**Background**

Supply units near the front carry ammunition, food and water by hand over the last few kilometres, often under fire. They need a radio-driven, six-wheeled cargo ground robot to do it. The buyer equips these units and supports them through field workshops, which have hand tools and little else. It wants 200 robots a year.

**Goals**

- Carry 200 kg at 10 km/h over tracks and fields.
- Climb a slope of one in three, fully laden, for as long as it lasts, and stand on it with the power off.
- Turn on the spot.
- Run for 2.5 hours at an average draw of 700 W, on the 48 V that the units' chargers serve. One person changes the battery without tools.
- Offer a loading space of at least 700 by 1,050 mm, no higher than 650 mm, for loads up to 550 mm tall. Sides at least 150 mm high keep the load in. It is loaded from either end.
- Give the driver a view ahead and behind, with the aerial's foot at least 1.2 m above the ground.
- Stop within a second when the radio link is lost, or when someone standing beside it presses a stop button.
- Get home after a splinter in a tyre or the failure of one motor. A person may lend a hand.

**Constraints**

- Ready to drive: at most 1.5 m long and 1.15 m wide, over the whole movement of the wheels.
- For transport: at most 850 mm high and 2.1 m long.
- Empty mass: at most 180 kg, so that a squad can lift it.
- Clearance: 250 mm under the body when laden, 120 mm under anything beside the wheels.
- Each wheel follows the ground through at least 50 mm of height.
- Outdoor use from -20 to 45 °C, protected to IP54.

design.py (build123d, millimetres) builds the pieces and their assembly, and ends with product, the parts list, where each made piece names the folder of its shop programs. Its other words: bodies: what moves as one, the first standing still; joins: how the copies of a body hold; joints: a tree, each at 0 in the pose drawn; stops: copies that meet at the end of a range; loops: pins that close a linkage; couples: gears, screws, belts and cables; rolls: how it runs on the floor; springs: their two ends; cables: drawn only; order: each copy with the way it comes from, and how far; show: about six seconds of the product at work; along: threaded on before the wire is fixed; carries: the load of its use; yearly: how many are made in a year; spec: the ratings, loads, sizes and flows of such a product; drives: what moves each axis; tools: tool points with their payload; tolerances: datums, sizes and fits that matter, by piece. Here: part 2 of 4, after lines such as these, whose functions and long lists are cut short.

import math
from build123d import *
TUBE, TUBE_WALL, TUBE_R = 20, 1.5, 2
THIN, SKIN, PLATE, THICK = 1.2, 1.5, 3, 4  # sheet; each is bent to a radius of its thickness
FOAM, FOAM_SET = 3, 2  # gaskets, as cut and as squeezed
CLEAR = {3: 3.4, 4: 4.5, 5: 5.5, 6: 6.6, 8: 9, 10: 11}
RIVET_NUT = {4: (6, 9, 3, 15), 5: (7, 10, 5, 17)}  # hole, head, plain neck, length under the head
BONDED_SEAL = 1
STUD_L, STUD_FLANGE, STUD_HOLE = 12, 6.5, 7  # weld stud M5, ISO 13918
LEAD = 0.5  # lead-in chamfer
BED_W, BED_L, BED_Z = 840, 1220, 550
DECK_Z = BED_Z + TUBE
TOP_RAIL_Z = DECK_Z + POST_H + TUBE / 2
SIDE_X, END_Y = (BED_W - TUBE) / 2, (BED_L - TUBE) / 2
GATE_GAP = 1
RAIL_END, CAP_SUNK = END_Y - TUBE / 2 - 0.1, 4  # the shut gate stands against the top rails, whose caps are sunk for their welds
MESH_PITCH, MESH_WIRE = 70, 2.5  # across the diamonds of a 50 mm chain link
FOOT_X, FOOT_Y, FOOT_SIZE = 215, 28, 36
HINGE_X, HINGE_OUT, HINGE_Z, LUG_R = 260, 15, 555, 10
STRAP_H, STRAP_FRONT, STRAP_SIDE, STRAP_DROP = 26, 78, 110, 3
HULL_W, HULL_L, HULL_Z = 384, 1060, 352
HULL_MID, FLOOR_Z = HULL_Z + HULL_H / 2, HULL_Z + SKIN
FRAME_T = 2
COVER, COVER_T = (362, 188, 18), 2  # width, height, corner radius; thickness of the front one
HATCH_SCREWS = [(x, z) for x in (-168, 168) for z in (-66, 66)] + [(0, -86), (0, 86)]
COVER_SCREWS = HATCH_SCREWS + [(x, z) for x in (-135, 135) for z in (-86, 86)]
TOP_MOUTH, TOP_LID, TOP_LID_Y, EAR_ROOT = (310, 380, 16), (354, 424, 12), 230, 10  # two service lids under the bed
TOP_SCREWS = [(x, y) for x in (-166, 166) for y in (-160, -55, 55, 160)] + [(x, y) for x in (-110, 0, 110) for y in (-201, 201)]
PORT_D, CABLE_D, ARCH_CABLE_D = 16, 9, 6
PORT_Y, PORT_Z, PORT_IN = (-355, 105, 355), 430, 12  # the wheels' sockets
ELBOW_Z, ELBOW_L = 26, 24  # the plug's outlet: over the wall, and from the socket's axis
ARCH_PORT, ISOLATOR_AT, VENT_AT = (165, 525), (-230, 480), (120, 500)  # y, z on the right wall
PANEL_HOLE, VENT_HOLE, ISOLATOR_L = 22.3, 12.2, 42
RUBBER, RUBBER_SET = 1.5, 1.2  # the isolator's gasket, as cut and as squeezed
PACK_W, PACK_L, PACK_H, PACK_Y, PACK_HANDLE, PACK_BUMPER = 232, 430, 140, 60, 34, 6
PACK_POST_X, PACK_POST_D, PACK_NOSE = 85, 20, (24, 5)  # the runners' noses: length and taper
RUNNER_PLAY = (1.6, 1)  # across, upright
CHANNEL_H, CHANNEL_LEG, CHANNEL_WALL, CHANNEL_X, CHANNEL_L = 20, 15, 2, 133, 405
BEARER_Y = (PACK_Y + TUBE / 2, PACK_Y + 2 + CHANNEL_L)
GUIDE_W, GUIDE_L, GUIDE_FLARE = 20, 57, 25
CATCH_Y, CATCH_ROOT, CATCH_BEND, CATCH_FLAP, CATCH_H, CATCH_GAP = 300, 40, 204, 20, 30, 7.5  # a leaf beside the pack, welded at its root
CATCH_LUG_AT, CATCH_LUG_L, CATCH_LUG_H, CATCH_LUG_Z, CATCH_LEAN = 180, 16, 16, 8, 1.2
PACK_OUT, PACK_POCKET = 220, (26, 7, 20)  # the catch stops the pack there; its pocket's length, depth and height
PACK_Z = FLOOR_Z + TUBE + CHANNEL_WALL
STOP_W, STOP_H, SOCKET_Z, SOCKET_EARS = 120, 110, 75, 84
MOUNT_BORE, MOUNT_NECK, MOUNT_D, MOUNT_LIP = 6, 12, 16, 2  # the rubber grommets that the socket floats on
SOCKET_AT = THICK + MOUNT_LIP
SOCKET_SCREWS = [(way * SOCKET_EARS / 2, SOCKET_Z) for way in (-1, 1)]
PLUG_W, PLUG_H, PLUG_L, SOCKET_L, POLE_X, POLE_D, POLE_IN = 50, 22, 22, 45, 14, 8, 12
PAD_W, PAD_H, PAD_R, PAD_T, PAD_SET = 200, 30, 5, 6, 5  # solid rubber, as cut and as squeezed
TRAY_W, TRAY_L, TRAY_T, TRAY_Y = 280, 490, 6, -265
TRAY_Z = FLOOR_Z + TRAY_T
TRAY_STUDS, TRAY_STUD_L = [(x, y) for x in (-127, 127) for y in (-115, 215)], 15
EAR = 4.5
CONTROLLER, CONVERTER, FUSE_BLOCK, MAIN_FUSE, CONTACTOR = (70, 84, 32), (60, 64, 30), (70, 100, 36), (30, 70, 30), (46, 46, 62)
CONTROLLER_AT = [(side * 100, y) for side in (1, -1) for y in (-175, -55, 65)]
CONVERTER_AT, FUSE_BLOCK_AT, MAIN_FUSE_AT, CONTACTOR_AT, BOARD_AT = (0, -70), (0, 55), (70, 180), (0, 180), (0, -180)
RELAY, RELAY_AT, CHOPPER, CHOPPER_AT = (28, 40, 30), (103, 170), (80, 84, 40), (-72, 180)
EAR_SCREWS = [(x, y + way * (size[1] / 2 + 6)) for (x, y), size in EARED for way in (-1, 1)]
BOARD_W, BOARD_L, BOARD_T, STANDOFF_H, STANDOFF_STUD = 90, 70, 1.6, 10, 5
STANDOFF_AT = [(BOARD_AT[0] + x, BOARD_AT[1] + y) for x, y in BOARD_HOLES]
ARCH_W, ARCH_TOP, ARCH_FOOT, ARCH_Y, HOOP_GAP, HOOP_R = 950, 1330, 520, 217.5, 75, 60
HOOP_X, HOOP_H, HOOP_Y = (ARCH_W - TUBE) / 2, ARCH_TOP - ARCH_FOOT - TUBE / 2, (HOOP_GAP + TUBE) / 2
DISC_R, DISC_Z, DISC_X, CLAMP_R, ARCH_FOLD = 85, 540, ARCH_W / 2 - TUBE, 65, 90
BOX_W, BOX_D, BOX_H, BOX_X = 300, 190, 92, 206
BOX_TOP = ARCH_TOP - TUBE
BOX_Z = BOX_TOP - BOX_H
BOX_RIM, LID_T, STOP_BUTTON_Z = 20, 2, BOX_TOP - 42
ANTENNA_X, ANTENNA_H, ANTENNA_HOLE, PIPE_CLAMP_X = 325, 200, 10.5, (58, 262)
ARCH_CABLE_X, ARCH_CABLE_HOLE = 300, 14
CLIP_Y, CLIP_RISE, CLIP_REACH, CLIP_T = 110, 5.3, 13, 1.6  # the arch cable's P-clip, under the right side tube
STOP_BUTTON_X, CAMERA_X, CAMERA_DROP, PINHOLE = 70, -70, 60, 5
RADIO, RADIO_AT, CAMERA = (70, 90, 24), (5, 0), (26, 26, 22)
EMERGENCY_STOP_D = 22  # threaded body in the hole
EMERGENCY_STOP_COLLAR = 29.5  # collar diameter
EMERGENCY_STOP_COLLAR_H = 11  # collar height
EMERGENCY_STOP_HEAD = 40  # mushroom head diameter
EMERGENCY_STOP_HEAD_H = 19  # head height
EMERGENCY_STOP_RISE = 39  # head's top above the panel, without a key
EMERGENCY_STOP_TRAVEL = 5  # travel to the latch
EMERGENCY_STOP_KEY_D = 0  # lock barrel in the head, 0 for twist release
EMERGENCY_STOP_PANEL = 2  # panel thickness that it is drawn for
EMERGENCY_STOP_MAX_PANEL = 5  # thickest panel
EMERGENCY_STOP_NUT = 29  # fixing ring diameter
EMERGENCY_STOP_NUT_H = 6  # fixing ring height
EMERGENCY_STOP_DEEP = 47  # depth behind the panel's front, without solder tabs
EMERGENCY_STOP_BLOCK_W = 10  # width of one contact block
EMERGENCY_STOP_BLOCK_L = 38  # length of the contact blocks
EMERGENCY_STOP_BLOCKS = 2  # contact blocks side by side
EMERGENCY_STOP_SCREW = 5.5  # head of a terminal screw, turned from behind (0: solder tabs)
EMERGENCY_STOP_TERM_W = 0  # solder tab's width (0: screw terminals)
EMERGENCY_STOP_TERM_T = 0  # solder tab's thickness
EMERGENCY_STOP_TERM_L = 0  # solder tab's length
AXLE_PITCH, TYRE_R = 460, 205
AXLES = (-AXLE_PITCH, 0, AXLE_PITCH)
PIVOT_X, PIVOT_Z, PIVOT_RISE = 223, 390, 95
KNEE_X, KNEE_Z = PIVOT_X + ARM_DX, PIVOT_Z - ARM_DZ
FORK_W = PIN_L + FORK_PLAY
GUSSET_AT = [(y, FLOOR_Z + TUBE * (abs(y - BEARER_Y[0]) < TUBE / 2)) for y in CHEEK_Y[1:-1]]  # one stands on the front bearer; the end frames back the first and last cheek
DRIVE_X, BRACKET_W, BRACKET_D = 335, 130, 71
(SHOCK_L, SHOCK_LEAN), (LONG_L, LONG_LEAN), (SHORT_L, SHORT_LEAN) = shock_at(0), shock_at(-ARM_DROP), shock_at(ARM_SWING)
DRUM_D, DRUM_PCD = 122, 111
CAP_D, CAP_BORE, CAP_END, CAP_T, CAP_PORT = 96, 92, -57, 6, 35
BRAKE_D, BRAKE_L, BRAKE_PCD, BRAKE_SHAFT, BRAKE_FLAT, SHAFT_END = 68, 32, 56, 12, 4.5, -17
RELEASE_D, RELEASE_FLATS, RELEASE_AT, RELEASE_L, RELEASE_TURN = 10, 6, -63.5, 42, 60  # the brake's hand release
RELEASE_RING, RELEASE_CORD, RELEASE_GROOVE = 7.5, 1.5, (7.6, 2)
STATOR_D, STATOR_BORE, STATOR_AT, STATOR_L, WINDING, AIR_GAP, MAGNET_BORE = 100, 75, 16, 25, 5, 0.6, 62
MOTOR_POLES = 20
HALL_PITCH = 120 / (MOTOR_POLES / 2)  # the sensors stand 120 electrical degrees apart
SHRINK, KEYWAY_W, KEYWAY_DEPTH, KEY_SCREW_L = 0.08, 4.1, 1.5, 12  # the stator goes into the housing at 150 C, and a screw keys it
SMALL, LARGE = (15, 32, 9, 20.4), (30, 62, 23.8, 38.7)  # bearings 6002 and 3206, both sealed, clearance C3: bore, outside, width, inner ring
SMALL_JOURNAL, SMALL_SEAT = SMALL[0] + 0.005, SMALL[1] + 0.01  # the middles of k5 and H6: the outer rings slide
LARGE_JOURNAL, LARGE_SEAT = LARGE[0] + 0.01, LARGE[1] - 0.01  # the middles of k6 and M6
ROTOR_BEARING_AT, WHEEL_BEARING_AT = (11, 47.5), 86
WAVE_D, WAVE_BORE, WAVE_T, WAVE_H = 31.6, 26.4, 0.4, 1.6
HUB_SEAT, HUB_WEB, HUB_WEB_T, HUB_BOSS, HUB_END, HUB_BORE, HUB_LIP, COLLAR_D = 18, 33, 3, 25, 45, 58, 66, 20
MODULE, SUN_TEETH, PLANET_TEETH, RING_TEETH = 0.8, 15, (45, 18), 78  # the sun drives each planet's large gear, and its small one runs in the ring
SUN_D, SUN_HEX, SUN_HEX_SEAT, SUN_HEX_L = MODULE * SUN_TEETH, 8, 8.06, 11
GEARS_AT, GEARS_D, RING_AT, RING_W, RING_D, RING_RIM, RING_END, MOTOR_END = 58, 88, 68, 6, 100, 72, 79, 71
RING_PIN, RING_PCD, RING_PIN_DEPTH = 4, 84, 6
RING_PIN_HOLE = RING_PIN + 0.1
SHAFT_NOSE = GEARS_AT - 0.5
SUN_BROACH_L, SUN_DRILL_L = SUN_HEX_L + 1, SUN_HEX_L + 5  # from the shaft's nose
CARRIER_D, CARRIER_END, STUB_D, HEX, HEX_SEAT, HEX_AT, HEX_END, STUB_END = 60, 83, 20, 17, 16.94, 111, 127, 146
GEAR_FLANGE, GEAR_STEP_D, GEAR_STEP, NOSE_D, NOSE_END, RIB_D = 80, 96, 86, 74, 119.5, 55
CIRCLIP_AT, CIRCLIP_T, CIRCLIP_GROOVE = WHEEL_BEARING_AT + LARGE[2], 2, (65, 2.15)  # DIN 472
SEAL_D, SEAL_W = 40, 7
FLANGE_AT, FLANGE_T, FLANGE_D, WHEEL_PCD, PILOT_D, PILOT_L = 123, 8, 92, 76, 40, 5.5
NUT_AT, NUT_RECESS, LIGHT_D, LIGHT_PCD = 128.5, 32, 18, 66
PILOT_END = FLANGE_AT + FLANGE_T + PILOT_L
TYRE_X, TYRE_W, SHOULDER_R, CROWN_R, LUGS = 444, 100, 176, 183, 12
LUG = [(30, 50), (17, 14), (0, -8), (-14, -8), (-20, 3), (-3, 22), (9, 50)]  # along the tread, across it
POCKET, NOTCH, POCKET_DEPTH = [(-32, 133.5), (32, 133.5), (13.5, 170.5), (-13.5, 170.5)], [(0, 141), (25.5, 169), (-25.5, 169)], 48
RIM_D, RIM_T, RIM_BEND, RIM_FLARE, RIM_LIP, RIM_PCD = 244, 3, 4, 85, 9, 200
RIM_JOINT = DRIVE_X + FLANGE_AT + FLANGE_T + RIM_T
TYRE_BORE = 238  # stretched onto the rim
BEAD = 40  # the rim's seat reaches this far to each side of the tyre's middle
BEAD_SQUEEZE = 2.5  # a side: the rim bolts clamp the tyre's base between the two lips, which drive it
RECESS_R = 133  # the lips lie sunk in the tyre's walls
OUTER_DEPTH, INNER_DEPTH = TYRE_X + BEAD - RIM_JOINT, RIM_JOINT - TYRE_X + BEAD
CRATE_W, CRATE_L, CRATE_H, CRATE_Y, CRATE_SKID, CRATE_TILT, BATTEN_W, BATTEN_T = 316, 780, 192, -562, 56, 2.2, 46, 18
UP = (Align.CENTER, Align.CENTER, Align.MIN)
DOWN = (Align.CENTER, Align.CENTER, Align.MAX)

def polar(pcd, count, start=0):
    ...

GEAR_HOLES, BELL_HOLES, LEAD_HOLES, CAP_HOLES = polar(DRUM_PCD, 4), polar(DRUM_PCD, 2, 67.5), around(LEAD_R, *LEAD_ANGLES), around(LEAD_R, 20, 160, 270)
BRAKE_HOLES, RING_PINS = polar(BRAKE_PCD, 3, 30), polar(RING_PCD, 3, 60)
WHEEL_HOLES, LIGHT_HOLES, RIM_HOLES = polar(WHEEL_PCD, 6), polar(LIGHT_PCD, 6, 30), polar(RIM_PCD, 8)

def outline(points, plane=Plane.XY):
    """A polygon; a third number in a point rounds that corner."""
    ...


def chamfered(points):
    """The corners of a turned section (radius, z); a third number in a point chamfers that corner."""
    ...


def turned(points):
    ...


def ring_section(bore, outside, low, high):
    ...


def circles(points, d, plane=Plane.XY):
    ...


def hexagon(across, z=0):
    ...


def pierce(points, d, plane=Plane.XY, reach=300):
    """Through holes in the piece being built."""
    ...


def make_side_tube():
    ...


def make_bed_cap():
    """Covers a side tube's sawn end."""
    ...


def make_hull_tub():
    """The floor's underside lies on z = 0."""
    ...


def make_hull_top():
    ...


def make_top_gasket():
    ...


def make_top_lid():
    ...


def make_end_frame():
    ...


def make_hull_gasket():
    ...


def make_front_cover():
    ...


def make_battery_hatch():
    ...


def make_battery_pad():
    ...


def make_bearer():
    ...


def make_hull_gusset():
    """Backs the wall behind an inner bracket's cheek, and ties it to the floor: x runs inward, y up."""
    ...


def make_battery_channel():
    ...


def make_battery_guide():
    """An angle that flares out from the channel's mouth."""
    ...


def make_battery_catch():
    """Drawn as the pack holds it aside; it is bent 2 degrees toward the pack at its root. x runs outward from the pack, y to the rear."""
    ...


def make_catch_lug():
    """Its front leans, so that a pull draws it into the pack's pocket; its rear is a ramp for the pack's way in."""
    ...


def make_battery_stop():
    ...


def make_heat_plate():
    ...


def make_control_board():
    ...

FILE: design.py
def gear_housing_section():
    seat, ring, (groove, width) = LARGE_SEAT / 2, RING_AT + RING_W, CIRCLIP_GROOVE
    return [(RING_D / 2 + 0.02, MOTOR_END, LEAD), (DRUM_D / 2, MOTOR_END, LEAD), (DRUM_D / 2, GEAR_FLANGE, 1), (GEAR_STEP_D / 2, GEAR_FLANGE), (GEAR_STEP_D / 2, GEAR_STEP, 3), (NOSE_D / 2, GEAR_STEP), (NOSE_D / 2, NOSE_END, 2),
            (seat, NOSE_END, LEAD), (seat, CIRCLIP_AT + width), (groove / 2, CIRCLIP_AT + width), (groove / 2, CIRCLIP_AT), (seat, CIRCLIP_AT), (seat, WHEEL_BEARING_AT), (RIB_D / 2, WHEEL_BEARING_AT),
            (RIB_D / 2, CARRIER_END + 0.5), (CARRIER_D / 2 + 1, CARRIER_END + 0.5), (CARRIER_D / 2 + 1, RING_END + 0.5), (RING_RIM / 2 + 0.5, RING_END + 0.5), (RING_RIM / 2 + 0.5, ring + 0.1), (RING_D / 2 + 0.02, ring + 0.1)]


def make_gear_housing():
    with BuildPart() as housing:
        revolve(turned(gear_housing_section()))
        pierce(GEAR_HOLES, CLEAR[6])
        extrude(circles(RING_PINS, RING_PIN_HOLE, Plane.XY.offset(RING_AT + RING_W)), RING_PIN_DEPTH, mode=Mode.SUBTRACT)
    return housing.part


def rotor_shaft_section():
    journal, first, second, end = SMALL_JOURNAL / 2, ROTOR_BEARING_AT[0], ROTOR_BEARING_AT[1], SHAFT_NOSE
    return [(0, SHAFT_END), (BRAKE_SHAFT / 2 - 0.01, SHAFT_END, LEAD), (BRAKE_SHAFT / 2 - 0.01, first - 2), (journal, first - 2, LEAD), (journal, first + SMALL[2]), (HUB_SEAT / 2 - 0.15, first + SMALL[2]),
            (HUB_SEAT / 2 - 0.15, HUB_WEB - 1), (HUB_SEAT / 2 + 0.025, HUB_WEB), (HUB_SEAT / 2 + 0.025, HUB_END), (COLLAR_D / 2, HUB_END), (COLLAR_D / 2, second), (journal, second), (journal, end, LEAD),
            (SUN_HEX / 2 + 1, end), (0, end - SUN_HEX / 2 - 1)]


def make_rotor_shaft():
    with BuildPart() as shaft:
        revolve(turned(rotor_shaft_section()))  # the hub's seat is knurled; drawn plain
        extrude(hexagon(SUN_HEX_SEAT, SHAFT_NOSE), -SUN_BROACH_L, mode=Mode.SUBTRACT)  # the sun slides in here, and centres itself between the planets
        extrude(circles([(0, 0)], SUN_HEX, Plane.XY.offset(SHAFT_NOSE)), -SUN_DRILL_L, mode=Mode.SUBTRACT)  # room for the broach's chips
        with Locations((0, BRAKE_FLAT, 0)):
            Box(BRAKE_SHAFT, 5, -SHAFT_END, align=(Align.CENTER, Align.MIN, Align.MAX), mode=Mode.SUBTRACT)  # flat for the brake's hub
    return shaft.part


def rotor_hub_section():
    low, seat, web = STATOR_AT - 2, MAGNET_BORE / 2 - 0.02, HUB_WEB + HUB_WEB_T
    return [(HUB_BORE / 2, low - 2), (HUB_LIP / 2, low - 2), (HUB_LIP / 2, low), (seat, low), (seat, web, LEAD), (HUB_BOSS / 2, web), (HUB_BOSS / 2, HUB_END),
            (HUB_SEAT / 2, HUB_END, LEAD), (HUB_SEAT / 2, HUB_WEB), (HUB_BORE / 2, HUB_WEB)]


def make_rotor_hub():
    """Of steel, like the shaft and the magnets' ring, so that press and bond hold hot and cold."""
    with BuildPart() as hub:
        revolve(turned(rotor_hub_section()))
    return hub.part


def wheel_hub_section():
    low, shoulder, face = WHEEL_BEARING_AT + 0.5, WHEEL_BEARING_AT + LARGE[2], FLANGE_AT + FLANGE_T
    return [(STUB_D / 2 + 0.02, low, LEAD), (LARGE_JOURNAL / 2, low, LEAD), (LARGE_JOURNAL / 2, shoulder), (SEAL_D / 2 - 1, shoulder), (SEAL_D / 2, shoulder + 2), (SEAL_D / 2, FLANGE_AT), (FLANGE_D / 2, FLANGE_AT, LEAD), (FLANGE_D / 2, face, LEAD),
            (PILOT_D / 2, face), (PILOT_D / 2, PILOT_END, 1), (NUT_RECESS / 2, PILOT_END), (NUT_RECESS / 2, NUT_AT), (HEX / 2 - 0.1, NUT_AT), (HEX / 2 - 0.1, HEX_AT + 2), (STUB_D / 2 + 0.02, HEX_AT + 0.5)]


def make_wheel_hub():
    with BuildPart() as hub:
        revolve(turned(wheel_hub_section()))
        extrude(hexagon(HEX_SEAT, HEX_AT), NUT_AT - HEX_AT, mode=Mode.SUBTRACT)  # tight on the carrier's hexagon, so that it has no lash
        pierce(WHEEL_HOLES, 8)  # tapped M8
        pierce(LIGHT_HOLES, LIGHT_D)
    return hub.part


def make_wave_washer():
    """Presses the rotor's bearings together with 50 N."""
    def edge(radius, wave=(WAVE_H - WAVE_T) / 2):
        return Edge.make_spline([(x, y, wave + wave * math.cos(3 * math.atan2(y, x))) for x, y in polar(2 * radius, 36)], periodic=True)

    with BuildPart() as washer:
        extrude(Face.make_surface_from_curves(edge(WAVE_BORE / 2), edge(WAVE_D / 2)), WAVE_T, dir=(0, 0, 1))
    return washer.part


def make_circlip():
    outer = CIRCLIP_GROOVE[0] / 2
    with BuildPart() as clip:
        with BuildSketch():
            Circle(outer)
            with Locations((0, -1.1)):
                Circle(outer - 4.4, mode=Mode.SUBTRACT)
            with Locations((0, 5 - outer)):
                RectangleRounded(19, 5, 1)  # lugs
                Rectangle(8, 12, mode=Mode.SUBTRACT)
        extrude(amount=CIRCLIP_T)
        pierce([(way * 6.5, 5 - outer) for way in (-1, 1)], 2.5)
    return clip.part


def make_ring(bore, outside, width):
    with BuildPart() as ring:
        revolve(ring_section(bore, outside, 0, width))
    return ring.part


def make_stator():
    with BuildPart() as stack:
        revolve(ring_section(STATOR_BORE, STATOR_D, 0, STATOR_L))
        with PolarLocations(STATOR_BORE / 2, 24):
            Box(2.4, 1.2, STATOR_L, align=UP, mode=Mode.SUBTRACT)  # slot mouths
        with Locations((0, -STATOR_D / 2)):
            Box(KEYWAY_W, 2 * KEYWAY_DEPTH, STATOR_L, align=UP, mode=Mode.SUBTRACT)
    return stack.part


def make_windings():
    with BuildPart() as windings:
        for low in (-WINDING, STATOR_L):
            revolve(turned([(STATOR_BORE / 2 + 1.3, low, 1), (STATOR_D / 2 - 3, low, 1), (STATOR_D / 2 - 3, low + WINDING, 1), (STATOR_BORE / 2 + 1.3, low + WINDING, 1)]))
    return windings.part


def make_hall_board():
    with BuildPart() as board:
        revolve(ring_section(STATOR_BORE + 0.8, STATOR_D - 10, -WINDING - 1.2, -WINDING), revolution_arc=75)
        with PolarLocations(STATOR_BORE / 2 + 0.75, 3, 18, 2 * HALL_PITCH, endpoint=True), Locations((0, 0, -WINDING)):
            Box(0.7, 2.8, WINDING - 0.2, align=UP)  # Hall sensors
    return board.part


def make_magnet_ring():
    with BuildPart() as ring:
        revolve(ring_section(MAGNET_BORE, STATOR_BORE - 2 * AIR_GAP, -2, STATOR_L + 2))
        with PolarLocations(STATOR_BORE / 2 - AIR_GAP, MOTOR_POLES), Locations((0, 0, -2)):
            Box(6, 0.5, STATOR_L + 4, align=UP, mode=Mode.SUBTRACT)  # between the magnets
    return ring.part


def make_ring_gear():
    bore, flange = MODULE * RING_TEETH / 2 + 0.1, RING_AT + RING_W
    with BuildPart() as ring:
        revolve(turned([(bore, RING_AT), (RING_D / 2, RING_AT, LEAD), (RING_D / 2, flange, LEAD), (RING_RIM / 2, flange), (RING_RIM / 2, RING_END), (bore, RING_END)]))
        extrude(circles(RING_PINS, RING_PIN, Plane.XY.offset(flange)), RING_PIN_DEPTH - 1)
    return ring.part


def make_sun_gear():
    with BuildPart() as sun:
        extrude(hexagon(SUN_HEX, SHAFT_NOSE), -SUN_HEX_L)
        chamfer(sun.faces().sort_by(Axis.Z)[0].edges(), LEAD)
        extrude(circles([(0, 0)], SUN_D - 0.2, Plane.XY.offset(SHAFT_NOSE)), RING_AT - 0.3 - SHAFT_NOSE)
    return sun.part


def make_planet_carrier():
    """Its three stepped planets turn on needle bearings; they are drawn as part of it, at their pitch circles"""
    axes, rear, plate = polar(MODULE * (SUN_TEETH + PLANET_TEETH[0]), 3, 90), GEARS_AT + 0.5, RING_END + 0.5
    with BuildPart() as carrier:
        revolve(turned([(0, RING_AT), (3, RING_AT), (3, plate), (CARRIER_D / 2, plate), (CARRIER_D / 2, CARRIER_END), (18, CARRIER_END), (18, WHEEL_BEARING_AT), (STUB_D / 2, WHEEL_BEARING_AT),
                        (STUB_D / 2, HEX_AT, LEAD), (7, HEX_AT), (7, STUB_END, 1), (0, STUB_END)]))  # the pin in its middle keeps the sun in
        extrude(hexagon(HEX, HEX_AT), HEX_END - HEX_AT)
        extrude(circles(axes, 7, Plane.XY.offset(rear)), plate - rear)
        revolve(ring_section(SUN_D + 3, CARRIER_D, rear, rear + 2.5))
        extrude(circles(axes, MODULE * PLANET_TEETH[0] - 0.2, Plane.XY.offset(rear + 3)), RING_AT - rear - 3.5)
        extrude(circles(axes, MODULE * PLANET_TEETH[1] - 0.2, Plane.XY.offset(RING_AT - 0.5)), RING_END - RING_AT)
    return carrier.part


def make_brake_body():
    with BuildPart() as body:
        revolve(ring_section(21, BRAKE_D, -3, 0))  # friction flange
        extrude(circles(BRAKE_HOLES, 6), -9)
        revolve(turned([(10.5, -8), (BRAKE_D / 2, -8), (BRAKE_D / 2, -BRAKE_L, 1), (10.5, -BRAKE_L)]))  # armature and coil
        pierce(BRAKE_HOLES, CLEAR[3])
    return body.part


def make_brake_disc():
    """The hub with its two discs, drawn as one"""
    with BuildPart() as disc:
        revolve(turned([(0, -1), (10, -1), (10, -3.1), (24, -3.1), (24, -7.9), (10, -7.9), (10, -16), (0, -16)]))
        with BuildSketch():
            Circle(BRAKE_SHAFT / 2)
            with Locations((0, BRAKE_FLAT + 0.03)):
                Rectangle(BRAKE_SHAFT, 5, align=(Align.CENTER, Align.MIN), mode=Mode.SUBTRACT)
        extrude(amount=-BRAKE_L, mode=Mode.SUBTRACT)
    return disc.part


def make_brake_release():
    """A sixth of a turn runs its balls up their ramps and into a detent, which holds the armature off; these and its stops are inside the brake"""
    radius, (groove, width), ring, end = RELEASE_D / 2 - 0.04, RELEASE_GROOVE, CAP_END + CAP_T / 2, RELEASE_AT - PLATE + 0.2
    with BuildPart() as spindle:
        revolve(turned([(0, end), (radius, end, LEAD), (radius, ring - width / 2), (groove / 2, ring - width / 2), (groove / 2, ring + width / 2), (radius, ring + width / 2),
                        (radius, -BRAKE_L - 3), (14, -BRAKE_L - 3), (14, -BRAKE_L), (10.45, -BRAKE_L), (10.45, 10 - BRAKE_L), (0, 10 - BRAKE_L)]))
        with GridLocations(RELEASE_FLATS + RELEASE_D, 0, 2, 1), Locations((0, 0, RELEASE_AT)):
            Box(RELEASE_D, RELEASE_D, PLATE, align=DOWN, mode=Mode.SUBTRACT)
        extrude(circles([(0, 0)], 4, Plane.XY.offset(end)), 8, mode=Mode.SUBTRACT)
    return spindle.part


def make_lip_seal():
    inner, outer = SEAL_D / 2, LARGE[1] / 2
    with BuildPart() as seal:
        revolve(turned([(inner, SEAL_W), (outer, SEAL_W), (outer, 0, LEAD), (outer - 2, 0), (outer - 2, SEAL_W - 2), (inner + 2.5, SEAL_W - 2), (inner + 2.5, 1.5), (inner, 2), (inner + 0.8, SEAL_W - 2)]))
    return seal.part


def make_o_ring(bore, cord):
    with BuildPart() as ring:
        Torus((bore + cord) / 2, cord / 2)
    return ring.part


# Wheel
def rim_half(depth):
    """A spun dish; the face that meets the other half lies on z = 0."""
    seat, flare = RIM_D / 2, math.radians(RIM_FLARE)
    lip = (seat + RIM_LIP, depth + RIM_LIP / math.tan(flare))
    inner_knee = (seat - RIM_T, depth + RIM_T * math.tan(flare / 2), RIM_BEND + RIM_T)
    with BuildPart() as rim:
        revolve(outline([(PILOT_D / 2 + 0.15, 0), (seat, 0, RIM_BEND + RIM_T), (seat, depth, RIM_BEND), lip, (lip[0] - RIM_T * math.cos(flare), lip[1] + RIM_T * math.sin(flare)),
                         inner_knee, (seat - RIM_T, RIM_T, RIM_BEND), (PILOT_D / 2 + 0.15, RIM_T)], Plane.XZ))
        pierce(WHEEL_HOLES + RIM_HOLES, CLEAR[8])
    return rim.part


def make_outer_rim():
    return rim_half(OUTER_DEPTH)


def make_inner_rim():
    return rim_half(INNER_DEPTH)


def make_tyre():
    half, seat, lip = TYRE_W / 2, TYRE_BORE / 2, RIM_D / 2 + RIM_LIP
    heel, flank = (BEAD + BEAD_SQUEEZE + (radius - RIM_D / 2) / math.tan(math.radians(RIM_FLARE)) for radius in (seat, lip))
    side = [(seat, heel, RIM_BEND), (lip, flank), (RECESS_R, half), (SHOULDER_R, half), (CROWN_R, 20, 60)]
    with BuildPart(mode=Mode.PRIVATE) as lug:
        extrude(outline([(x, z, 3) if z < half else (x, z) for x, z in LUG], Plane.XZ.offset(-TYRE_R - 2)), TYRE_R - SHOULDER_R + 14)
        Cylinder(TYRE_R, TYRE_W, mode=Mode.INTERSECT)
        extrude(outline([(TYRE_R + 1, half - 26), (TYRE_R - 7, half - 3), (SHOULDER_R - 15, half - 1), (SHOULDER_R - 15, half + 1), (TYRE_R + 1, half + 1)], Plane.YZ), TYRE_W, both=True, mode=Mode.SUBTRACT)
    with BuildPart() as tyre:
        revolve(outline(side + [(p[0], -p[1], *p[2:]) for p in side[::-1]], Plane.XZ))
        for way, turn in ((1, 0), (-1, 180 / LUGS)):
            with PolarLocations(0, LUGS, turn):
                add(lug.part if way > 0 else lug.part.mirror(Plane.XY))
        for way, turn in ((1, 0), (-1, 180 / LUGS)):
            with BuildSketch(Plane.XY.offset(way * half)):
                with PolarLocations(0, LUGS, turn):
                    add(outline([(x, y, 3) for x, y in POCKET]))
                with PolarLocations(0, LUGS, turn + 180 / LUGS):
                    add(outline(NOTCH))
            extrude(amount=-way * POCKET_DEPTH, mode=Mode.SUBTRACT)
    return tyre.part


# Bought fittings and electrics
# Sockets, vents, stop button and antenna come with a seal under the flange, which is not drawn
def eared_unit(size, hole=CLEAR[4]):
    """A potted case with a screw ear at each end."""
    width, length, height = size
    reach = length / 2 + 6
    with BuildPart() as unit:
        with BuildSketch():
            RectangleRounded(width, length, 4)
        extrude(amount=height)
        with BuildSketch():
            SlotCenterToCenter(2 * reach, 12, rotation=90)
        extrude(amount=EAR)
        pierce([(0, way * reach) for way in (-1, 1)], hole)
    return unit.part


def make_controller():
    with BuildPart() as controller:
        add(eared_unit(CONTROLLER))
        with Locations((0, 0, CONTROLLER[2])), GridLocations(8, 0, 7, 1):
            Box(4, CONTROLLER[1] - 44, 6, align=DOWN, mode=Mode.SUBTRACT)  # fins, between the plugs
    return controller.part


def make_camera():
    with BuildPart() as camera:
        Box(*CAMERA, align=DOWN)
        Cylinder(PINHOLE / 2 - 0.2, THIN, align=UP)  # the lens stands in the wall
    return camera.part


def make_battery():
    """Its two bumpers meet the stop at y = 0, and its two posts the pad on the hatch."""
    half, high, (nose, taper) = CHANNEL_X - CHANNEL_WALL - RUNNER_PLAY[0] / 2, CHANNEL_H - 2 * CHANNEL_WALL - RUNNER_PLAY[1], PACK_NOSE
    posts = HULL_L / 2 + FOAM_SET - PAD_SET - PACK_Y
    with BuildPart(mode=Mode.PRIVATE) as runners:
        side = [(half - taper, PACK_BUMPER), (half, PACK_BUMPER + nose), (half, PACK_L)]
        extrude(outline(side + [(-x, y) for x, y in side[::-1]]), high)
        extrude(outline([(PACK_BUMPER, high - taper), (PACK_BUMPER + nose, high), (PACK_BUMPER, high)], Plane.YZ), half, both=True, mode=Mode.SUBTRACT)
    with BuildPart() as pack:
        with BuildSketch(Plane.XZ.offset(-PACK_BUMPER)):
            RectangleRounded(PACK_W, PACK_H, 6, align=(Align.CENTER, Align.MIN))
        extrude(amount=PACK_BUMPER - PACK_L)
        add(runners.part)
        extrude(outline([(PACK_BUMPER, 0), (PACK_BUMPER + nose, 0), (PACK_BUMPER, taper)], Plane.YZ), half, both=True, mode=Mode.SUBTRACT)
        extrude(circles([(-40, 18), (40, 18)], PACK_POST_D, Plane.XZ), -PACK_BUMPER)
        extrude(circles([(way * PACK_POST_X, HULL_MID - PACK_Z) for way in (-1, 1)], PACK_POST_D, Plane.XZ.offset(-PACK_L)), PACK_L - posts)
        with Locations((0, PACK_BUMPER, FLOOR_Z + SOCKET_Z - PACK_Z)):
            Box(PLUG_W, PLUG_L + PACK_BUMPER, PLUG_H, align=(Align.CENTER, Align.MAX, Align.CENTER))
        chamfer(pack.faces().sort_by(Axis.Y)[0].edges(), 2.5)
        extrude(circles([(way * POLE_X, FLOOR_Z + SOCKET_Z - PACK_Z) for way in (-1, 1)], POLE_D, Plane.XZ.offset(PLUG_L)), -POLE_IN - 2, mode=Mode.SUBTRACT)  # sprung contact sleeves
        with BuildSketch(Plane.XY.offset(HULL_MID - PACK_Z)):
            with Locations((0, PACK_L)):
                RectangleRounded(130, 2 * PACK_HANDLE, 10)
                RectangleRounded(110, 2 * PACK_HANDLE - 14, 5, mode=Mode.SUBTRACT)
        extrude(amount=10, both=True)
        with Locations((0, PACK_L / 2, PACK_H)):
            Box(25, 180, 4, align=UP)  # a flat strap over its middle, for the second hand
        wall, front, (long, deep, tall) = PACK_W / 2, CATCH_Y + CATCH_LUG_AT - PACK_OUT - PACK_Y, PACK_POCKET
        pocket = [(wall + 1, front), (wall - deep, front - CATCH_LEAN), (wall - deep, front + long), (wall + 1, front + long)]
        extrude(outline(pocket, Plane.XY.offset(CHANNEL_H - CHANNEL_WALL + CATCH_LUG_Z - 2)), tall, mode=Mode.SUBTRACT)  # for the catch's lug
    return pack.part


def make_battery_socket():
    with BuildPart() as socket:
        with BuildSketch():
            RectangleRounded(PLUG_W + 14, PLUG_H + 10, 4)
        extrude(amount=SOCKET_L)
        with BuildSketch():
            SlotCenterToCenter(SOCKET_EARS, MOUNT_D + 4)
        extrude(amount=THICK)
        Box(PLUG_W + 1, PLUG_H + 1, 20, align=UP, mode=Mode.SUBTRACT)
        chamfer(socket.faces().sort_by(Axis.Z)[0].inner_wires()[0].edges(), 2)
        pierce([(-POLE_X, 0), (POLE_X, 0)], POLE_D)
        pierce([(way * SOCKET_EARS / 2, 0) for way in (-1, 1)], MOUNT_NECK)
    return socket.part


def make_socket_grommet():
    """One goes into each side of an ear."""
    with BuildPart() as grommet:
        revolve(turned([(MOUNT_BORE / 2, MOUNT_LIP), (MOUNT_D / 2, MOUNT_LIP), (MOUNT_D / 2, 0), (MOUNT_NECK / 2, 0), (MOUNT_NECK / 2, -THICK / 2), (MOUNT_BORE / 2, -THICK / 2)]))
    return grommet.part


def make_socket_bush():
    """The screw tightens on this, and leaves the rubber free."""
    top = THICK + 2 * MOUNT_LIP
    with BuildPart() as bush:
        revolve(turned([(2.15, 0), (MOUNT_BORE / 2, 0), (MOUNT_BORE / 2, top), (MOUNT_D / 2, top), (MOUNT_D / 2, top + 1), (2.15, top + 1)]))
    return bush.part


def make_battery_contact():
    tip = PLUG_L - SOCKET_AT - POLE_IN
    with BuildPart() as contact:
        revolve(turned([(0, tip), (POLE_D / 2, tip, 1), (POLE_D / 2, SOCKET_L), (0, SOCKET_L)]))
    return contact.part


def make_isolator():
    """Its body presses the gasket against the inside of the wall, whose outside is z = 0."""
    with BuildPart() as switch:
        revolve(turned([(0, -ISOLATOR_L), (23, -ISOLATOR_L, 2), (23, -SKIN - RUBBER_SET), (11, -SKIN - RUBBER_SET), (11, 8, LEAD), (5, 8), (5, -8), (0, -8)]))
    return switch.part


def make_isolator_key():
    with BuildPart() as key:
        revolve(turned([(0, -8), (5, -8, LEAD), (5, 12), (0, 12)]))
        with Locations((0, 0, 9)):
            Box(44, 9, 13, align=UP)
    return key.part


def make_socket():
    with BuildPart() as socket:
        revolve(turned([(0, -PORT_IN), (PORT_D / 2, -PORT_IN, LEAD), (PORT_D / 2, 0), (11, 0), (11, 3), (8, 3), (8, 14, LEAD), (0, 14)]))
        with Locations((8, 0, 14)):
            Box(4, 3, 10, align=DOWN, mode=Mode.SUBTRACT)  # keyway
    return socket.part


def make_harness_plug():
    """Its elbow, which grips the cable, points along x."""
    with BuildPart() as plug:
        revolve(turned([(0, 14), (8, 14), (8, 4), (10.25, 4, LEAD), (10.25, 17, LEAD), (8.5, 17), (8.5, ELBOW_Z + 9, 1), (0, ELBOW_Z + 9)]))
        extrude(circles([(0, ELBOW_Z)], 14, Plane.YZ), ELBOW_L)
        with Locations((7.5, 0, 14)):
            Box(2.8, 2.9, 9, align=DOWN)  # key
    return plug.part


def make_cable_clip():
    """Band and liner are drawn as one"""
    with BuildPart() as clip:
        with BuildSketch(Plane.XZ):
            with Locations((0, CLIP_RISE)):
                Circle(CLIP_RISE)
            Rectangle(CLIP_REACH + 6, CLIP_T, align=Align.MIN)
            with Locations((0, CLIP_RISE)):
                Circle(ARCH_CABLE_D / 2, mode=Mode.SUBTRACT)
        extrude(amount=6, both=True)
        pierce([(CLIP_REACH, 0)], STUD_HOLE)
    return clip.part


def make_emergency_stop_body():
    with BuildPart() as body:
        Cylinder(EMERGENCY_STOP_COLLAR / 2, EMERGENCY_STOP_COLLAR_H, align=(Align.CENTER, Align.CENTER, Align.MIN))
        fillet(body.edges().group_by(Axis.Z)[-1], 1.2)
        Cylinder(EMERGENCY_STOP_D / 2, EMERGENCY_STOP_MAX_PANEL + EMERGENCY_STOP_NUT_H + 2, rotation=(180, 0, 0), align=(Align.CENTER, Align.CENTER, Align.MIN))
        with Locations((0, 0, EMERGENCY_STOP_COLLAR_H)):
            Cylinder(0.41 * EMERGENCY_STOP_D + 0.15, 2 * EMERGENCY_STOP_TRAVEL + 2, mode=Mode.SUBTRACT)  # the head's stem slides here
    return body.part


def make_emergency_stop_head():
    with BuildPart() as head:
        with Locations((0, 0, EMERGENCY_STOP_RISE - EMERGENCY_STOP_HEAD_H / 2)):
            Cylinder(EMERGENCY_STOP_HEAD / 2, EMERGENCY_STOP_HEAD_H)
        fillet(head.edges().group_by(Axis.Z)[-1], 0.5 * EMERGENCY_STOP_HEAD_H)
        fillet(head.edges().group_by(Axis.Z)[0], 1.5)
        with Locations((0, 0, EMERGENCY_STOP_COLLAR_H - 0.8)):
            Cylinder(0.41 * EMERGENCY_STOP_D, EMERGENCY_STOP_RISE - EMERGENCY_STOP_COLLAR_H - 2, align=(Align.CENTER, Align.CENTER, Align.MIN))
        if EMERGENCY_STOP_KEY_D:
            with Locations((0, 0, EMERGENCY_STOP_RISE - 1)):
                Cylinder(EMERGENCY_STOP_KEY_D / 2, 5, align=(Align.CENTER, Align.CENTER, Align.MIN))
            with Locations((0, 0, EMERGENCY_STOP_RISE + 4)):
                Box(2, 0.55 * EMERGENCY_STOP_KEY_D, 6, mode=Mode.SUBTRACT)  # keyway
        else:
            with BuildSketch(Plane.XY.offset(EMERGENCY_STOP_RISE)):  # arrows that show the way to turn
                for a in (0, 120, 240):
                    SlotArc(CenterArc((0, 0), 0.19 * EMERGENCY_STOP_HEAD, a, 60), 0.035 * EMERGENCY_STOP_HEAD)
                    with Locations(Location((0.19 * EMERGENCY_STOP_HEAD * math.cos(math.radians(a)), 0.19 * EMERGENCY_STOP_HEAD * math.sin(math.radians(a)), 0), (0, 0, a + 30))):
                        RegularPolygon(0.07 * EMERGENCY_STOP_HEAD, 3)
            extrude(amount=-0.7, mode=Mode.SUBTRACT)
    return head.part


def make_emergency_stop_nut():
    with BuildPart() as nut:
        with Locations((0, 0, -EMERGENCY_STOP_PANEL - EMERGENCY_STOP_NUT_H / 2)):
            Cylinder(EMERGENCY_STOP_NUT / 2, EMERGENCY_STOP_NUT_H)
            with PolarLocations(EMERGENCY_STOP_NUT / 2, 12):
                Cylinder(0.05 * EMERGENCY_STOP_NUT, EMERGENCY_STOP_NUT_H, mode=Mode.SUBTRACT)
            Cylinder(EMERGENCY_STOP_D / 2, EMERGENCY_STOP_NUT_H, mode=Mode.SUBTRACT)
    return nut.part


def make_emergency_stop_contacts():
    top = -EMERGENCY_STOP_MAX_PANEL - EMERGENCY_STOP_NUT_H - 2
    with BuildPart() as contacts:
        with Locations((0, 0, top - 3)):
            Box(EMERGENCY_STOP_COLLAR, EMERGENCY_STOP_COLLAR, 6)  # coupling on the body's end
        fillet(contacts.edges().filter_by(Axis.Z), 2)
        with Locations((0, 0, (top - 6 - EMERGENCY_STOP_DEEP) / 2)):
            with GridLocations(EMERGENCY_STOP_BLOCK_W, 0, EMERGENCY_STOP_BLOCKS, 1):
                Box(EMERGENCY_STOP_BLOCK_W - 0.3, EMERGENCY_STOP_BLOCK_L, EMERGENCY_STOP_DEEP + top - 6)
        if EMERGENCY_STOP_SCREW:
            with GridLocations(EMERGENCY_STOP_BLOCK_W, EMERGENCY_STOP_BLOCK_L, EMERGENCY_STOP_BLOCKS, 2):
                with Locations((0, 0, 8 - EMERGENCY_STOP_DEEP)):
                    Box(4.5, 12, 4.5, mode=Mode.SUBTRACT)  # the wire goes in at the block's end
            with GridLocations(EMERGENCY_STOP_BLOCK_W, EMERGENCY_STOP_BLOCK_L - 10, EMERGENCY_STOP_BLOCKS, 2):
                with Locations((0, 0, -EMERGENCY_STOP_DEEP)):
                    Cylinder(EMERGENCY_STOP_SCREW / 2 + 0.5, 6, mode=Mode.SUBTRACT)
                with Locations((0, 0, 2.2 - EMERGENCY_STOP_DEEP)):
                    Cylinder(EMERGENCY_STOP_SCREW / 2, 2.4)  # terminal screw, sunk
                with Locations((0, 0, 1 - EMERGENCY_STOP_DEEP)):
                    Box(EMERGENCY_STOP_SCREW, 1, 1.6, mode=Mode.SUBTRACT)
        else:
            with Locations((0, 0, -EMERGENCY_STOP_DEEP - EMERGENCY_STOP_TERM_L / 2)):
                with GridLocations(EMERGENCY_STOP_BLOCK_W, EMERGENCY_STOP_BLOCK_L - 1.6 * EMERGENCY_STOP_TERM_W, EMERGENCY_STOP_BLOCKS, 2):
                    Box(EMERGENCY_STOP_TERM_W, EMERGENCY_STOP_TERM_T, EMERGENCY_STOP_TERM_L)
    return contacts.part


def make_vent():
    with BuildPart() as vent:
        revolve(turned([(2, -9), (6, -9), (6, 0), (8.5, 0), (8.5, 7, 1), (0, 7), (0, 5), (2, 5)]))
    return vent.part


def make_foot_grommet():
    with BuildPart() as grommet:
        Box(TUBE, TUBE, 2, align=DOWN)
        Box(TUBE - 2 * TUBE_WALL + 1.6, TUBE - 2 * TUBE_WALL + 1.6, 10, align=UP)
        pierce([(0, 0)], ARCH_CABLE_D)
    return grommet.part


def make_roof_grommet():
    neck = ARCH_CABLE_HOLE / 2 + 0.25
    with BuildPart() as grommet:
        revolve(turned([(ARCH_CABLE_D / 2, -1.5), (neck + 2.5, -1.5), (neck + 2.5, 0), (neck, 0), (neck, THIN + TUBE_WALL + 0.6, LEAD), (ARCH_CABLE_D / 2, THIN + TUBE_WALL + 0.6)]))
    return grommet.part


def make_antenna():
    with BuildPart() as antenna:
        revolve(turned([(0, -32), (5, -32), (5, 0), (22, 0), (22, 32, 4), (14, 32), (14, ANTENNA_H, 4), (0, ANTENNA_H)]))
    return antenna.part


def make_pipe_clamp():
    with BuildPart() as clamp:
        with BuildSketch(Plane.YZ):
            RectangleRounded(28, 32, 9, align=(Align.CENTER, Align.MIN))
            with Locations((0, 18)):
                Circle(10, mode=Mode.SUBTRACT)
        extrude(amount=11, both=True)
        with Locations((0, 0, 4)):
            Box(22, 34, 8)  # lugs
        extrude(circles([(0, 4)], 7, Plane.XZ), 20, both=True)  # pinch screw
        with Locations((0, 0, 3)):
            Box(22, 1.5, 8, align=UP, mode=Mode.SUBTRACT)
        Cylinder(4, 6, align=DOWN)
    return clamp.part


def make_clamp_lever():
    with BuildPart() as lever:
        revolve(turned([(0, 0), (11, 0), (11, 28, 2), (0, 28)]))
        extrude(outline([(0, 16), (78, 32), (78, 39), (0, 26)], Plane.XZ), 6, both=True)
        extrude(circles([(0, 0)], 10), 15, mode=Mode.SUBTRACT)
    return lever.part

def make_carriage_bolt():
    with BuildPart() as bolt:
        revolve(outline([(0, -20), (5, -20), (5, 0), (12, 0), (12, 1), (6, 5, 9), (0, 5)], Plane.XZ))
        Box(10, 10, 6, align=DOWN)
    return bolt.part


# Screws and nuts: the face that bears lies on z = 0, the shank points to -z
def shank(d, length):
    return [(0, -length), (d / 2, -length, 0.4), (d / 2, 0)]


def make_cap_screw(d, length):
    head, key = {3: (5.5, 2.5), 4: (7, 3), 6: (10, 5), 8: (13, 6)}[d]
    with BuildPart() as screw:
        revolve(turned([*shank(d, length), (head / 2, 0), (head / 2, d, d / 10), (0, d)]))
        extrude(hexagon(key, d), -0.55 * d, mode=Mode.SUBTRACT)
    return screw.part


def make_button_screw(d, length):
    head, height = 1.9 * d, 0.55 * d
    with BuildPart() as screw:
        revolve(outline([*chamfered([*shank(d, length), (0, 0)])[:-1], (head / 2, 0), (head / 2, 0.2 * height), (0.3 * head, height, d / 2), (0, height)], Plane.XZ))
        extrude(hexagon(0.6 * d, height), -0.6 * height, mode=Mode.SUBTRACT)
    return screw.part


def make_countersunk_screw(d, length):
    with BuildPart() as screw:
        revolve(turned([*shank(d, length)[:2], (d / 2, -0.62 * d), (1.12 * d, 0), (0, 0)]))
        extrude(hexagon(2.5), -2, mode=Mode.SUBTRACT)
    return screw.part


def make_hex_bolt(d, length, across, height, flange=0):
    with BuildPart() as bolt:
        revolve(turned([*shank(d, length), *([(flange / 2, 0), (flange / 2, 1.2), (across / 2 - 1, 3), (0, 3)] if flange else [(0, 0)])]))
        extrude(hexagon(across), height)
    return bolt.part


def make_nut(d, across, height, flange=0, collar=0):
    with BuildPart() as nut:
        extrude(hexagon(across), height)
        if flange:
            revolve(turned([(0, 0), (flange / 2, 0), (flange / 2, 1.2), (across / 2 - 1, 3), (0, 3)]))
        if collar:
            Cylinder(0.46 * across, height + collar, align=UP)
        pierce([(0, 0)], d)
    return nut.part


def make_rivet_nut(d):
    """Closed at its end; the head, as thick as the squeezed foam, stands on z = 0. The bulge behind the sheet is left out"""
    hole, head, neck, length = RIVET_NUT[d]
    with BuildPart() as nut:
        revolve(turned([(0, -length), (hole / 2, -length, LEAD), (hole / 2, 0), (head / 2, 0), (head / 2, FOAM_SET), (d / 2 + 0.3, FOAM_SET), (d / 2 + 0.3, -neck), (d / 2, -neck), (d / 2, 2 - length), (0, 2 - length)]))
    return nut.part


def make_tray_stud():
    """Its head is pressed flush into the floor's underside, and is not drawn"""
    with BuildPart() as stud:
        revolve(turned([(0, 0), (2.5, 0), (2.5, TRAY_STUD_L, 0.6), (0, TRAY_STUD_L)]))
    return stud.part


def make_weld_stud():
    with BuildPart() as stud:
        revolve(turned([(0, 0), (STUD_FLANGE / 2, 0), (STUD_FLANGE / 2, 1), (2.5, 1), (2.5, STUD_L, 0.4), (0, STUD_L)]))
    return stud.part


def make_set_screw(d, length):
    with BuildPart() as screw:
        revolve(turned([*shank(d, length), (0, 0)]))
        extrude(hexagon(d / 2), -0.6 * d, mode=Mode.SUBTRACT)
    return screw.part


def make_wing_screw():
    with BuildPart() as screw:
        revolve(turned([*shank(5, 16), (5.5, 0), (4.5, 6.5), (0, 6.5)]))
        extrude(outline([(-4, 1), (4, 1), (13.5, 6, 2), (11, 13.5, 2), (0, 5), (-11, 13.5, 2), (-13.5, 6, 2)], Plane.XZ), 1.4, both=True)
    return screw.part


def make_standoff():
    with BuildPart() as standoff:
        extrude(hexagon(5.5), STANDOFF_H)
        Cylinder(1.5, STANDOFF_STUD, align=DOWN)
        extrude(circles([(0, 0)], 3, Plane.XY.offset(STANDOFF_H)), -7, mode=Mode.SUBTRACT)
    return standoff.part


# Cargo: the middle of a crate's front bottom edge is the origin
def make_crate():
    along, tilt = (Align.CENTER, Align.MIN, Align.MIN), math.radians(CRATE_TILT)
    with BuildPart() as crate:
        Box(CRATE_W, CRATE_L, CRATE_H, align=along)
        with Locations((0, BATTEN_T, BATTEN_T)):
            Box(CRATE_W - 24, CRATE_L - 2 * BATTEN_T, CRATE_H - BATTEN_T - 12, align=along, mode=Mode.SUBTRACT)
        with Locations((0, 75, CRATE_H), (0, CRATE_L - 115, CRATE_H)):
            Box(CRATE_W, BATTEN_W + 14, BATTEN_T, align=along)
        with GridLocations(CRATE_W - BATTEN_W - 24, 0, 2, 1):
            with Locations((0, -BATTEN_T, 0), (0, CRATE_L, 0)):
                Box(BATTEN_W, BATTEN_T, CRATE_H - 8, align=along)
        for y in (80, 540):  # skids
            drop = [(CRATE_SKID + at * math.sin(tilt)) / math.cos(tilt) for at in (y, y + BATTEN_W)]
            extrude(outline([(y, 0), (y, -drop[0]), (y + BATTEN_W, -drop[1]), (y + BATTEN_W, 0)], Plane.YZ), CRATE_W / 2 - 45, both=True)
    return crate.part


def make_crate_latch():
    with BuildPart() as latch:
        extrude(outline([(50, CRATE_H), (50, CRATE_H + 2), (-6, CRATE_H + 2, 5), (-6, CRATE_H - 14), (0, CRATE_H - 14), (0, CRATE_H)], Plane.YZ), 21, both=True)
        with BuildSketch(Plane.XZ):
            with Locations((0, CRATE_H - 36)):
                RectangleRounded(44, 56, 5)
                RectangleRounded(36, 48, 2, mode=Mode.SUBTRACT)
        extrude(amount=5)
        with BuildSketch(Plane.XZ):
            with Locations((0, CRATE_H - 92)):
                RectangleRounded(38, 76, 5)
        extrude(amount=9)
    return latch.part


def make_crate_handle():
    reach = CRATE_W / 2 - BATTEN_W - 12
    with BuildPart() as handle:
        with BuildSketch(Plane.XZ):
            with Locations((0, CRATE_H - 72)):
                Ellipse(reach, 100)
                Ellipse(reach - 12, 80, mode=Mode.SUBTRACT)
                Rectangle(CRATE_W, CRATE_H, align=(Align.CENTER, Align.MIN), mode=Mode.SUBTRACT)
        extrude(amount=3)
    return handle.part


def make_lid_strap():
    with BuildPart() as strap:
        path = [(73, 0), (73, BATTEN_T + 3, 3), (125, BATTEN_T + 16, 30), (175, 12, 6), (177, 0), (175, 0), (173, 10.7, 4), (125, BATTEN_T + 14, 28), (75, BATTEN_T + 1.5), (75, 0)]
        extrude(outline([(p[0], CRATE_H + p[1], *p[2:]) for p in path], Plane.YZ), 12, both=True)
    return strap.part


# Places
def facing(origin, z_dir, x_dir=(1, 0, 0)):
    return Plane(origin, x_dir, z_dir).location


def on_points(place, points, z=0, flip=False):
    return [place * Pos(x, y, z) * Rot(180 * flip, 0, 0) for x, y in points]


SIDES = (1, -1)
ALONG_X, ALONG_Y, FLIP = Rot(0, 90, 0), Rot(-90, 0, 0), Rot(180, 0, 0)
OUTWARD = facing((0, 0, 0), (1, 0, 0), (0, 1, 0))  # z outward, y up
WHEELS = [(side, y) for side in SIDES for y in AXLES]
STATIONS = [Pos(0, y, 0) * Rot(0, 0, 90 - 90 * side) for side, y in WHEELS]
DRIVES = [station * Pos(DRIVE_X, 0, TYRE_R) * OUTWARD for station in STATIONS]
PIVOTS = [(PIVOT_X, PIVOT_Z), (KNEE_X, KNEE_Z), (PIVOT_X, PIVOT_Z + PIVOT_RISE), (KNEE_X, KNEE_Z + PIVOT_RISE)]  # lower inner, lower outer, upper inner, upper outer
PIN_ENDS = [station * facing((x, 0, z), (0, way, 0)) for station in STATIONS for x, z in PIVOTS for way in (-1, 1)]
FORK_ENDS = {way: [facing((side * x, y + way * (FORK_W / 2 + t), z), (0, way, 0)) for side, y in WHEELS for (x, z), t in zip(PIVOTS, (THICK, THICK, PLATE, PLATE))] for way in (-1, 1)}
SHOCKS = [station * Pos(PIVOT_X, 0, PIVOT_Z + PIVOT_RISE) * Rot(0, 180 - SHOCK_LEAN, 0) for station in STATIONS]
GATES = [Rot(0, 0, 0), Rot(0, 0, 180)]  # front, rear
HINGES = [gate * Pos(side * HINGE_X, -BED_L / 2 - HINGE_OUT, HINGE_Z) * OUTWARD for gate in GATES for side in SIDES]
HULL_ENDS = [gate * facing((0, -HULL_L / 2, HULL_MID), (0, -1, 0)) for gate in GATES]
PORTS = [*(facing((side * HULL_W / 2, y, PORT_Z), (side, 0, 0), (0, 0, -1)) for side in SIDES for y in PORT_Y), facing((HULL_W / 2, *ARCH_PORT), (1, 0, 0), (0, -1, 0))]
DRIVE_PORTS = [facing((side * (DRIVE_X + CAP_END), y, TYRE_R + CAP_PORT), (-side, 0, 0), (0, math.copysign(1, wall - y), 0)) for side in SIDES for y, wall in zip(AXLES, PORT_Y)]
TOP_LIDS = [Pos(0, way * TOP_LID_Y, BED_Z) for way in (-1, 1)]
GUIDES = [Pos(side * (CHANNEL_X - 0.2), BEARER_Y[1], FLOOR_Z + TUBE) * Rot(0, 0, -side * GUIDE_FLARE) * facing((0, 0, 0), (0, 1, 0), x_dir) for side, x_dir in ((1, (-1, 0, 0)), (-1, (0, 0, 1)))]
GUSSETS = [facing((side * (HULL_W / 2 - SKIN), y, z), (0, side, 0), (-side, 0, 0)) for side in SIDES for y, z in GUSSET_AT]
CLIP = facing((SIDE_X, CLIP_Y, BED_Z), (0, 0, -1), (0, 1, 0))
CATCH = Pos(PACK_W / 2, CATCH_Y, FLOOR_Z + TUBE + CHANNEL_H)
TRAY = Pos(0, TRAY_Y, TRAY_Z)
STOP = facing((0, PACK_Y, FLOOR_Z), (0, -1, 0))
LID = Pos(BOX_X, ARCH_Y, BOX_Z - FOAM_SET)
CAMERAS = [facing((BOX_X + CAMERA_X, ARCH_Y + way * (BOX_D / 2 - THIN), BOX_TOP - CAMERA_DROP), (0, way, 0)) for way in (-1, 1)]
STOP_BUTTON = facing((BOX_X + STOP_BUTTON_X, ARCH_Y + BOX_D / 2, STOP_BUTTON_Z), (0, 1, 0))
ARCH_PIVOTS = [facing((side * DISC_X, ARCH_Y, DISC_Z), (side, 0, 0), (0, side, 0)) for side in SIDES]
CRATES = [Pos(-side * (CRATE_W / 2 + 1), CRATE_Y, DECK_Z + MESH_WIRE + CRATE_SKID) * Rot(CRATE_TILT, 0, 0) for side in SIDES]
STRAP_X, STRAP_Z = BED_W / 2 + PLATE, TOP_RAIL_Z - STRAP_DROP
CORNERS = [(gate, side) for gate in GATES for side in SIDES]
BED_CORNERS = [facing((side * SIDE_X, way * BED_L / 2, BED_Z + TUBE / 2), (0, -way, 0)) for side in SIDES for way in (-1, 1)]
TUBE_ENDS = [*(facing((side * SIDE_X, way * (RAIL_END - CAP_SUNK), TOP_RAIL_Z), (0, -way, 0)) for side in SIDES for way in (-1, 1)),
             *(gate * facing((side * BED_W / 2, -END_Y, TOP_RAIL_Z + GATE_GAP), (-side, 0, 0), (0, 1, 0)) for gate, side in CORNERS),
             *(Pos(side * HOOP_X, ARCH_Y + way * HOOP_Y, ARCH_FOOT) for side, way in ((1, 1), (-1, 1), (-1, -1)))]


def copies(piece, places):
    return [place * piece for place in places]


def in_drives(piece, *places):
    return [drive * place * piece for drive in DRIVES for place in places or [Pos()]]


def at_stations(piece, *places):
    return [station * place * piece for station in STATIONS for place in places]


if __name__ == "__main__":
    HERE, STATOR, WHEEL_BEARING = Pos(), Pos(0, 0, STATOR_AT), Pos(0, 0, WHEEL_BEARING_AT)
    ROTOR_BEARINGS = [Pos(0, 0, z) for z in ROTOR_BEARING_AT]
    BED_FEET = [Pos(FOOT_X, FOOT_Y, BED_Z)]
    JOINT = RIM_JOINT - DRIVE_X
    flange_bolt, weld_nut = make_hex_bolt(8, 16, 13, 8, 18), make_nut(8, 14, 6.5)
    socket, plug, vent, vent_nut, seal_m4 = make_socket(), make_harness_plug(), make_vent(), make_nut(12, 17, 5), make_ring(4.5, 7, BONDED_SEAL)
    assembly = Compound(children=[
        Pos(0, 0, HULL_Z) * make_hull_tub(),  # Hull tub-1
        Pos(0, 0, BED_Z - THIN) * make_hull_top(),  # Hull top-1
        *copies(make_rivet_nut(4), [place for lid in TOP_LIDS for place in on_points(lid, TOP_SCREWS)]),  # Top rivet nut
        *copies(make_top_gasket(), TOP_LIDS),  # Top gasket
        *copies(make_top_lid(), [lid * Pos(0, 0, FOAM_SET) for lid in TOP_LIDS]),  # Top lid
        *copies(make_button_screw(4, 12), [place for lid in TOP_LIDS for place in on_points(lid, TOP_SCREWS, FOAM_SET + SKIN)]),  # Top screw
        *copies(make_end_frame(), [end * Pos(0, 0, -FRAME_T) for end in HULL_ENDS]),  # End frame
        *copies(make_rivet_nut(5), [place for end in HULL_ENDS for place in on_points(end, COVER_SCREWS)]),  # Hull rivet nut
        *copies(make_hull_gasket(), HULL_ENDS),  # Hull gasket
        HULL_ENDS[0] * Pos(0, 0, FOAM_SET) * make_front_cover(),  # Front cover-1
        *copies(make_button_screw(5, 16), on_points(HULL_ENDS[0], COVER_SCREWS, FOAM_SET + COVER_T)),  # Cover screw
        HULL_ENDS[1] * Pos(0, 0, FOAM_SET) * make_battery_hatch(),  # Battery hatch-1
        HULL_ENDS[1] * Pos(0, 0, FOAM_SET - PAD_T) * make_battery_pad(),  # Battery pad-1
        *copies(make_wing_screw(), on_points(HULL_ENDS[1], HATCH_SCREWS, FOAM_SET + PLATE)),  # Wing screw
        *copies(make_bearer(), [Pos(0, y, FLOOR_Z + TUBE / 2) * ALONG_X for y in BEARER_Y]),  # Bearer
        *copies(make_hull_gusset(), GUSSETS),  # Hull gusset
        *copies(make_battery_channel(), [facing((side * CHANNEL_X, PACK_Y + 2, FLOOR_Z + TUBE + CHANNEL_H / 2), (0, 1, 0), (0, 0, -side)) for side in SIDES]),  # Battery channel
        *copies(make_battery_guide(), GUIDES),  # Battery guide
        CATCH * make_battery_catch(),  # Battery catch-1
        CATCH * make_catch_lug(),  # Catch lug-1
        STOP * make_battery_stop(),  # Battery stop-1
        STOP * Pos(0, SOCKET_Z, SOCKET_AT) * make_battery_socket(),  # Battery socket-1
        *copies(make_battery_contact(), on_points(STOP, [(way * POLE_X, SOCKET_Z) for way in (-1, 1)], SOCKET_AT)),  # Battery contact
        *copies(make_socket_grommet(), on_points(STOP, SOCKET_SCREWS, SOCKET_AT + THICK) + on_points(STOP, SOCKET_SCREWS, SOCKET_AT, True)),  # Socket grommet
        *copies(make_socket_bush(), on_points(STOP, SOCKET_SCREWS, THICK)),  # Socket bush
        *copies(make_button_screw(4, 16), on_points(STOP, SOCKET_SCREWS, 2 * SOCKET_AT + 1)),  # Socket screw
        Pos(0, PACK_Y, PACK_Z) * make_battery(),  # Battery-1
        *copies(socket, PORTS),  # Hull socket
        *copies(make_nut(PORT_D, 22, 5), [place * Pos(0, 0, -SKIN) * FLIP for place in PORTS]),  # Socket nut
        *copies(plug, PORTS),  # Harness plug
        Pos(HULL_W / 2, *ISOLATOR_AT) * OUTWARD * make_isolator(),  # Isolator-1
        Pos(HULL_W / 2 - SKIN, *ISOLATOR_AT) * OUTWARD * FLIP * make_ring(22, 42, RUBBER),  # Isolator gasket-1
        Pos(HULL_W / 2, *ISOLATOR_AT) * OUTWARD * make_nut(22, 27, 6),  # Isolator nut-1
        Pos(HULL_W / 2, *ISOLATOR_AT) * OUTWARD * make_isolator_key(),  # Isolator key-1
        Pos(HULL_W / 2, *VENT_AT) * OUTWARD * vent,  # Vent-1
        Pos(HULL_W / 2 - SKIN, *VENT_AT) * OUTWARD * FLIP * vent_nut,  # Vent nut-1
        TRAY * Pos(0, 0, -TRAY_T) * make_heat_plate(),  # Heat plate-1
        *copies(make_tray_stud(), on_points(TRAY, TRAY_STUDS, -TRAY_T - SKIN)),  # Tray stud
        CLIP * Pos(CLIP_REACH, 0, 0) * make_weld_stud(),  # Weld stud-1
        *copies(make_nut(5, 8, 5, 11.8), [*on_points(TRAY, TRAY_STUDS), CLIP * Pos(CLIP_REACH, 0, CLIP_T)]),  # Stud nut
        CLIP * make_cable_clip(),  # Cable clip-1
        *copies(make_controller(), on_points(TRAY, CONTROLLER_AT)),  # Motor controller
        TRAY * Pos(*CONVERTER_AT) * eared_unit(CONVERTER),  # Converter-1
        TRAY * Pos(*FUSE_BLOCK_AT) * eared_unit(FUSE_BLOCK),  # Fuse block-1
        TRAY * Pos(*MAIN_FUSE_AT) * eared_unit(MAIN_FUSE),  # Main fuse-1
        TRAY * Pos(*CONTACTOR_AT) * eared_unit(CONTACTOR),  # Contactor-1
        TRAY * Pos(*RELAY_AT) * eared_unit(RELAY),  # Brake relay-1
        TRAY * Pos(*CHOPPER_AT) * eared_unit(CHOPPER),  # Brake chopper-1
        *copies(make_button_screw(4, 10), on_points(TRAY, EAR_SCREWS, EAR)),  # Ear screw
        *copies(make_standoff(), on_points(TRAY, STANDOFF_AT)),  # Standoff
        TRAY * Pos(*BOARD_AT, STANDOFF_H) * make_control_board(),  # Control board-1
        *copies(make_button_screw(3, 6), on_points(TRAY, STANDOFF_AT, STANDOFF_H + BOARD_T)),  # Board screw

        *copies(make_side_tube(), [Pos(side * SIDE_X, 0, BED_Z + TUBE / 2) * ALONG_Y for side in SIDES]),  # Side tube
        *copies(make_bed_cap(), BED_CORNERS),  # Bed cap
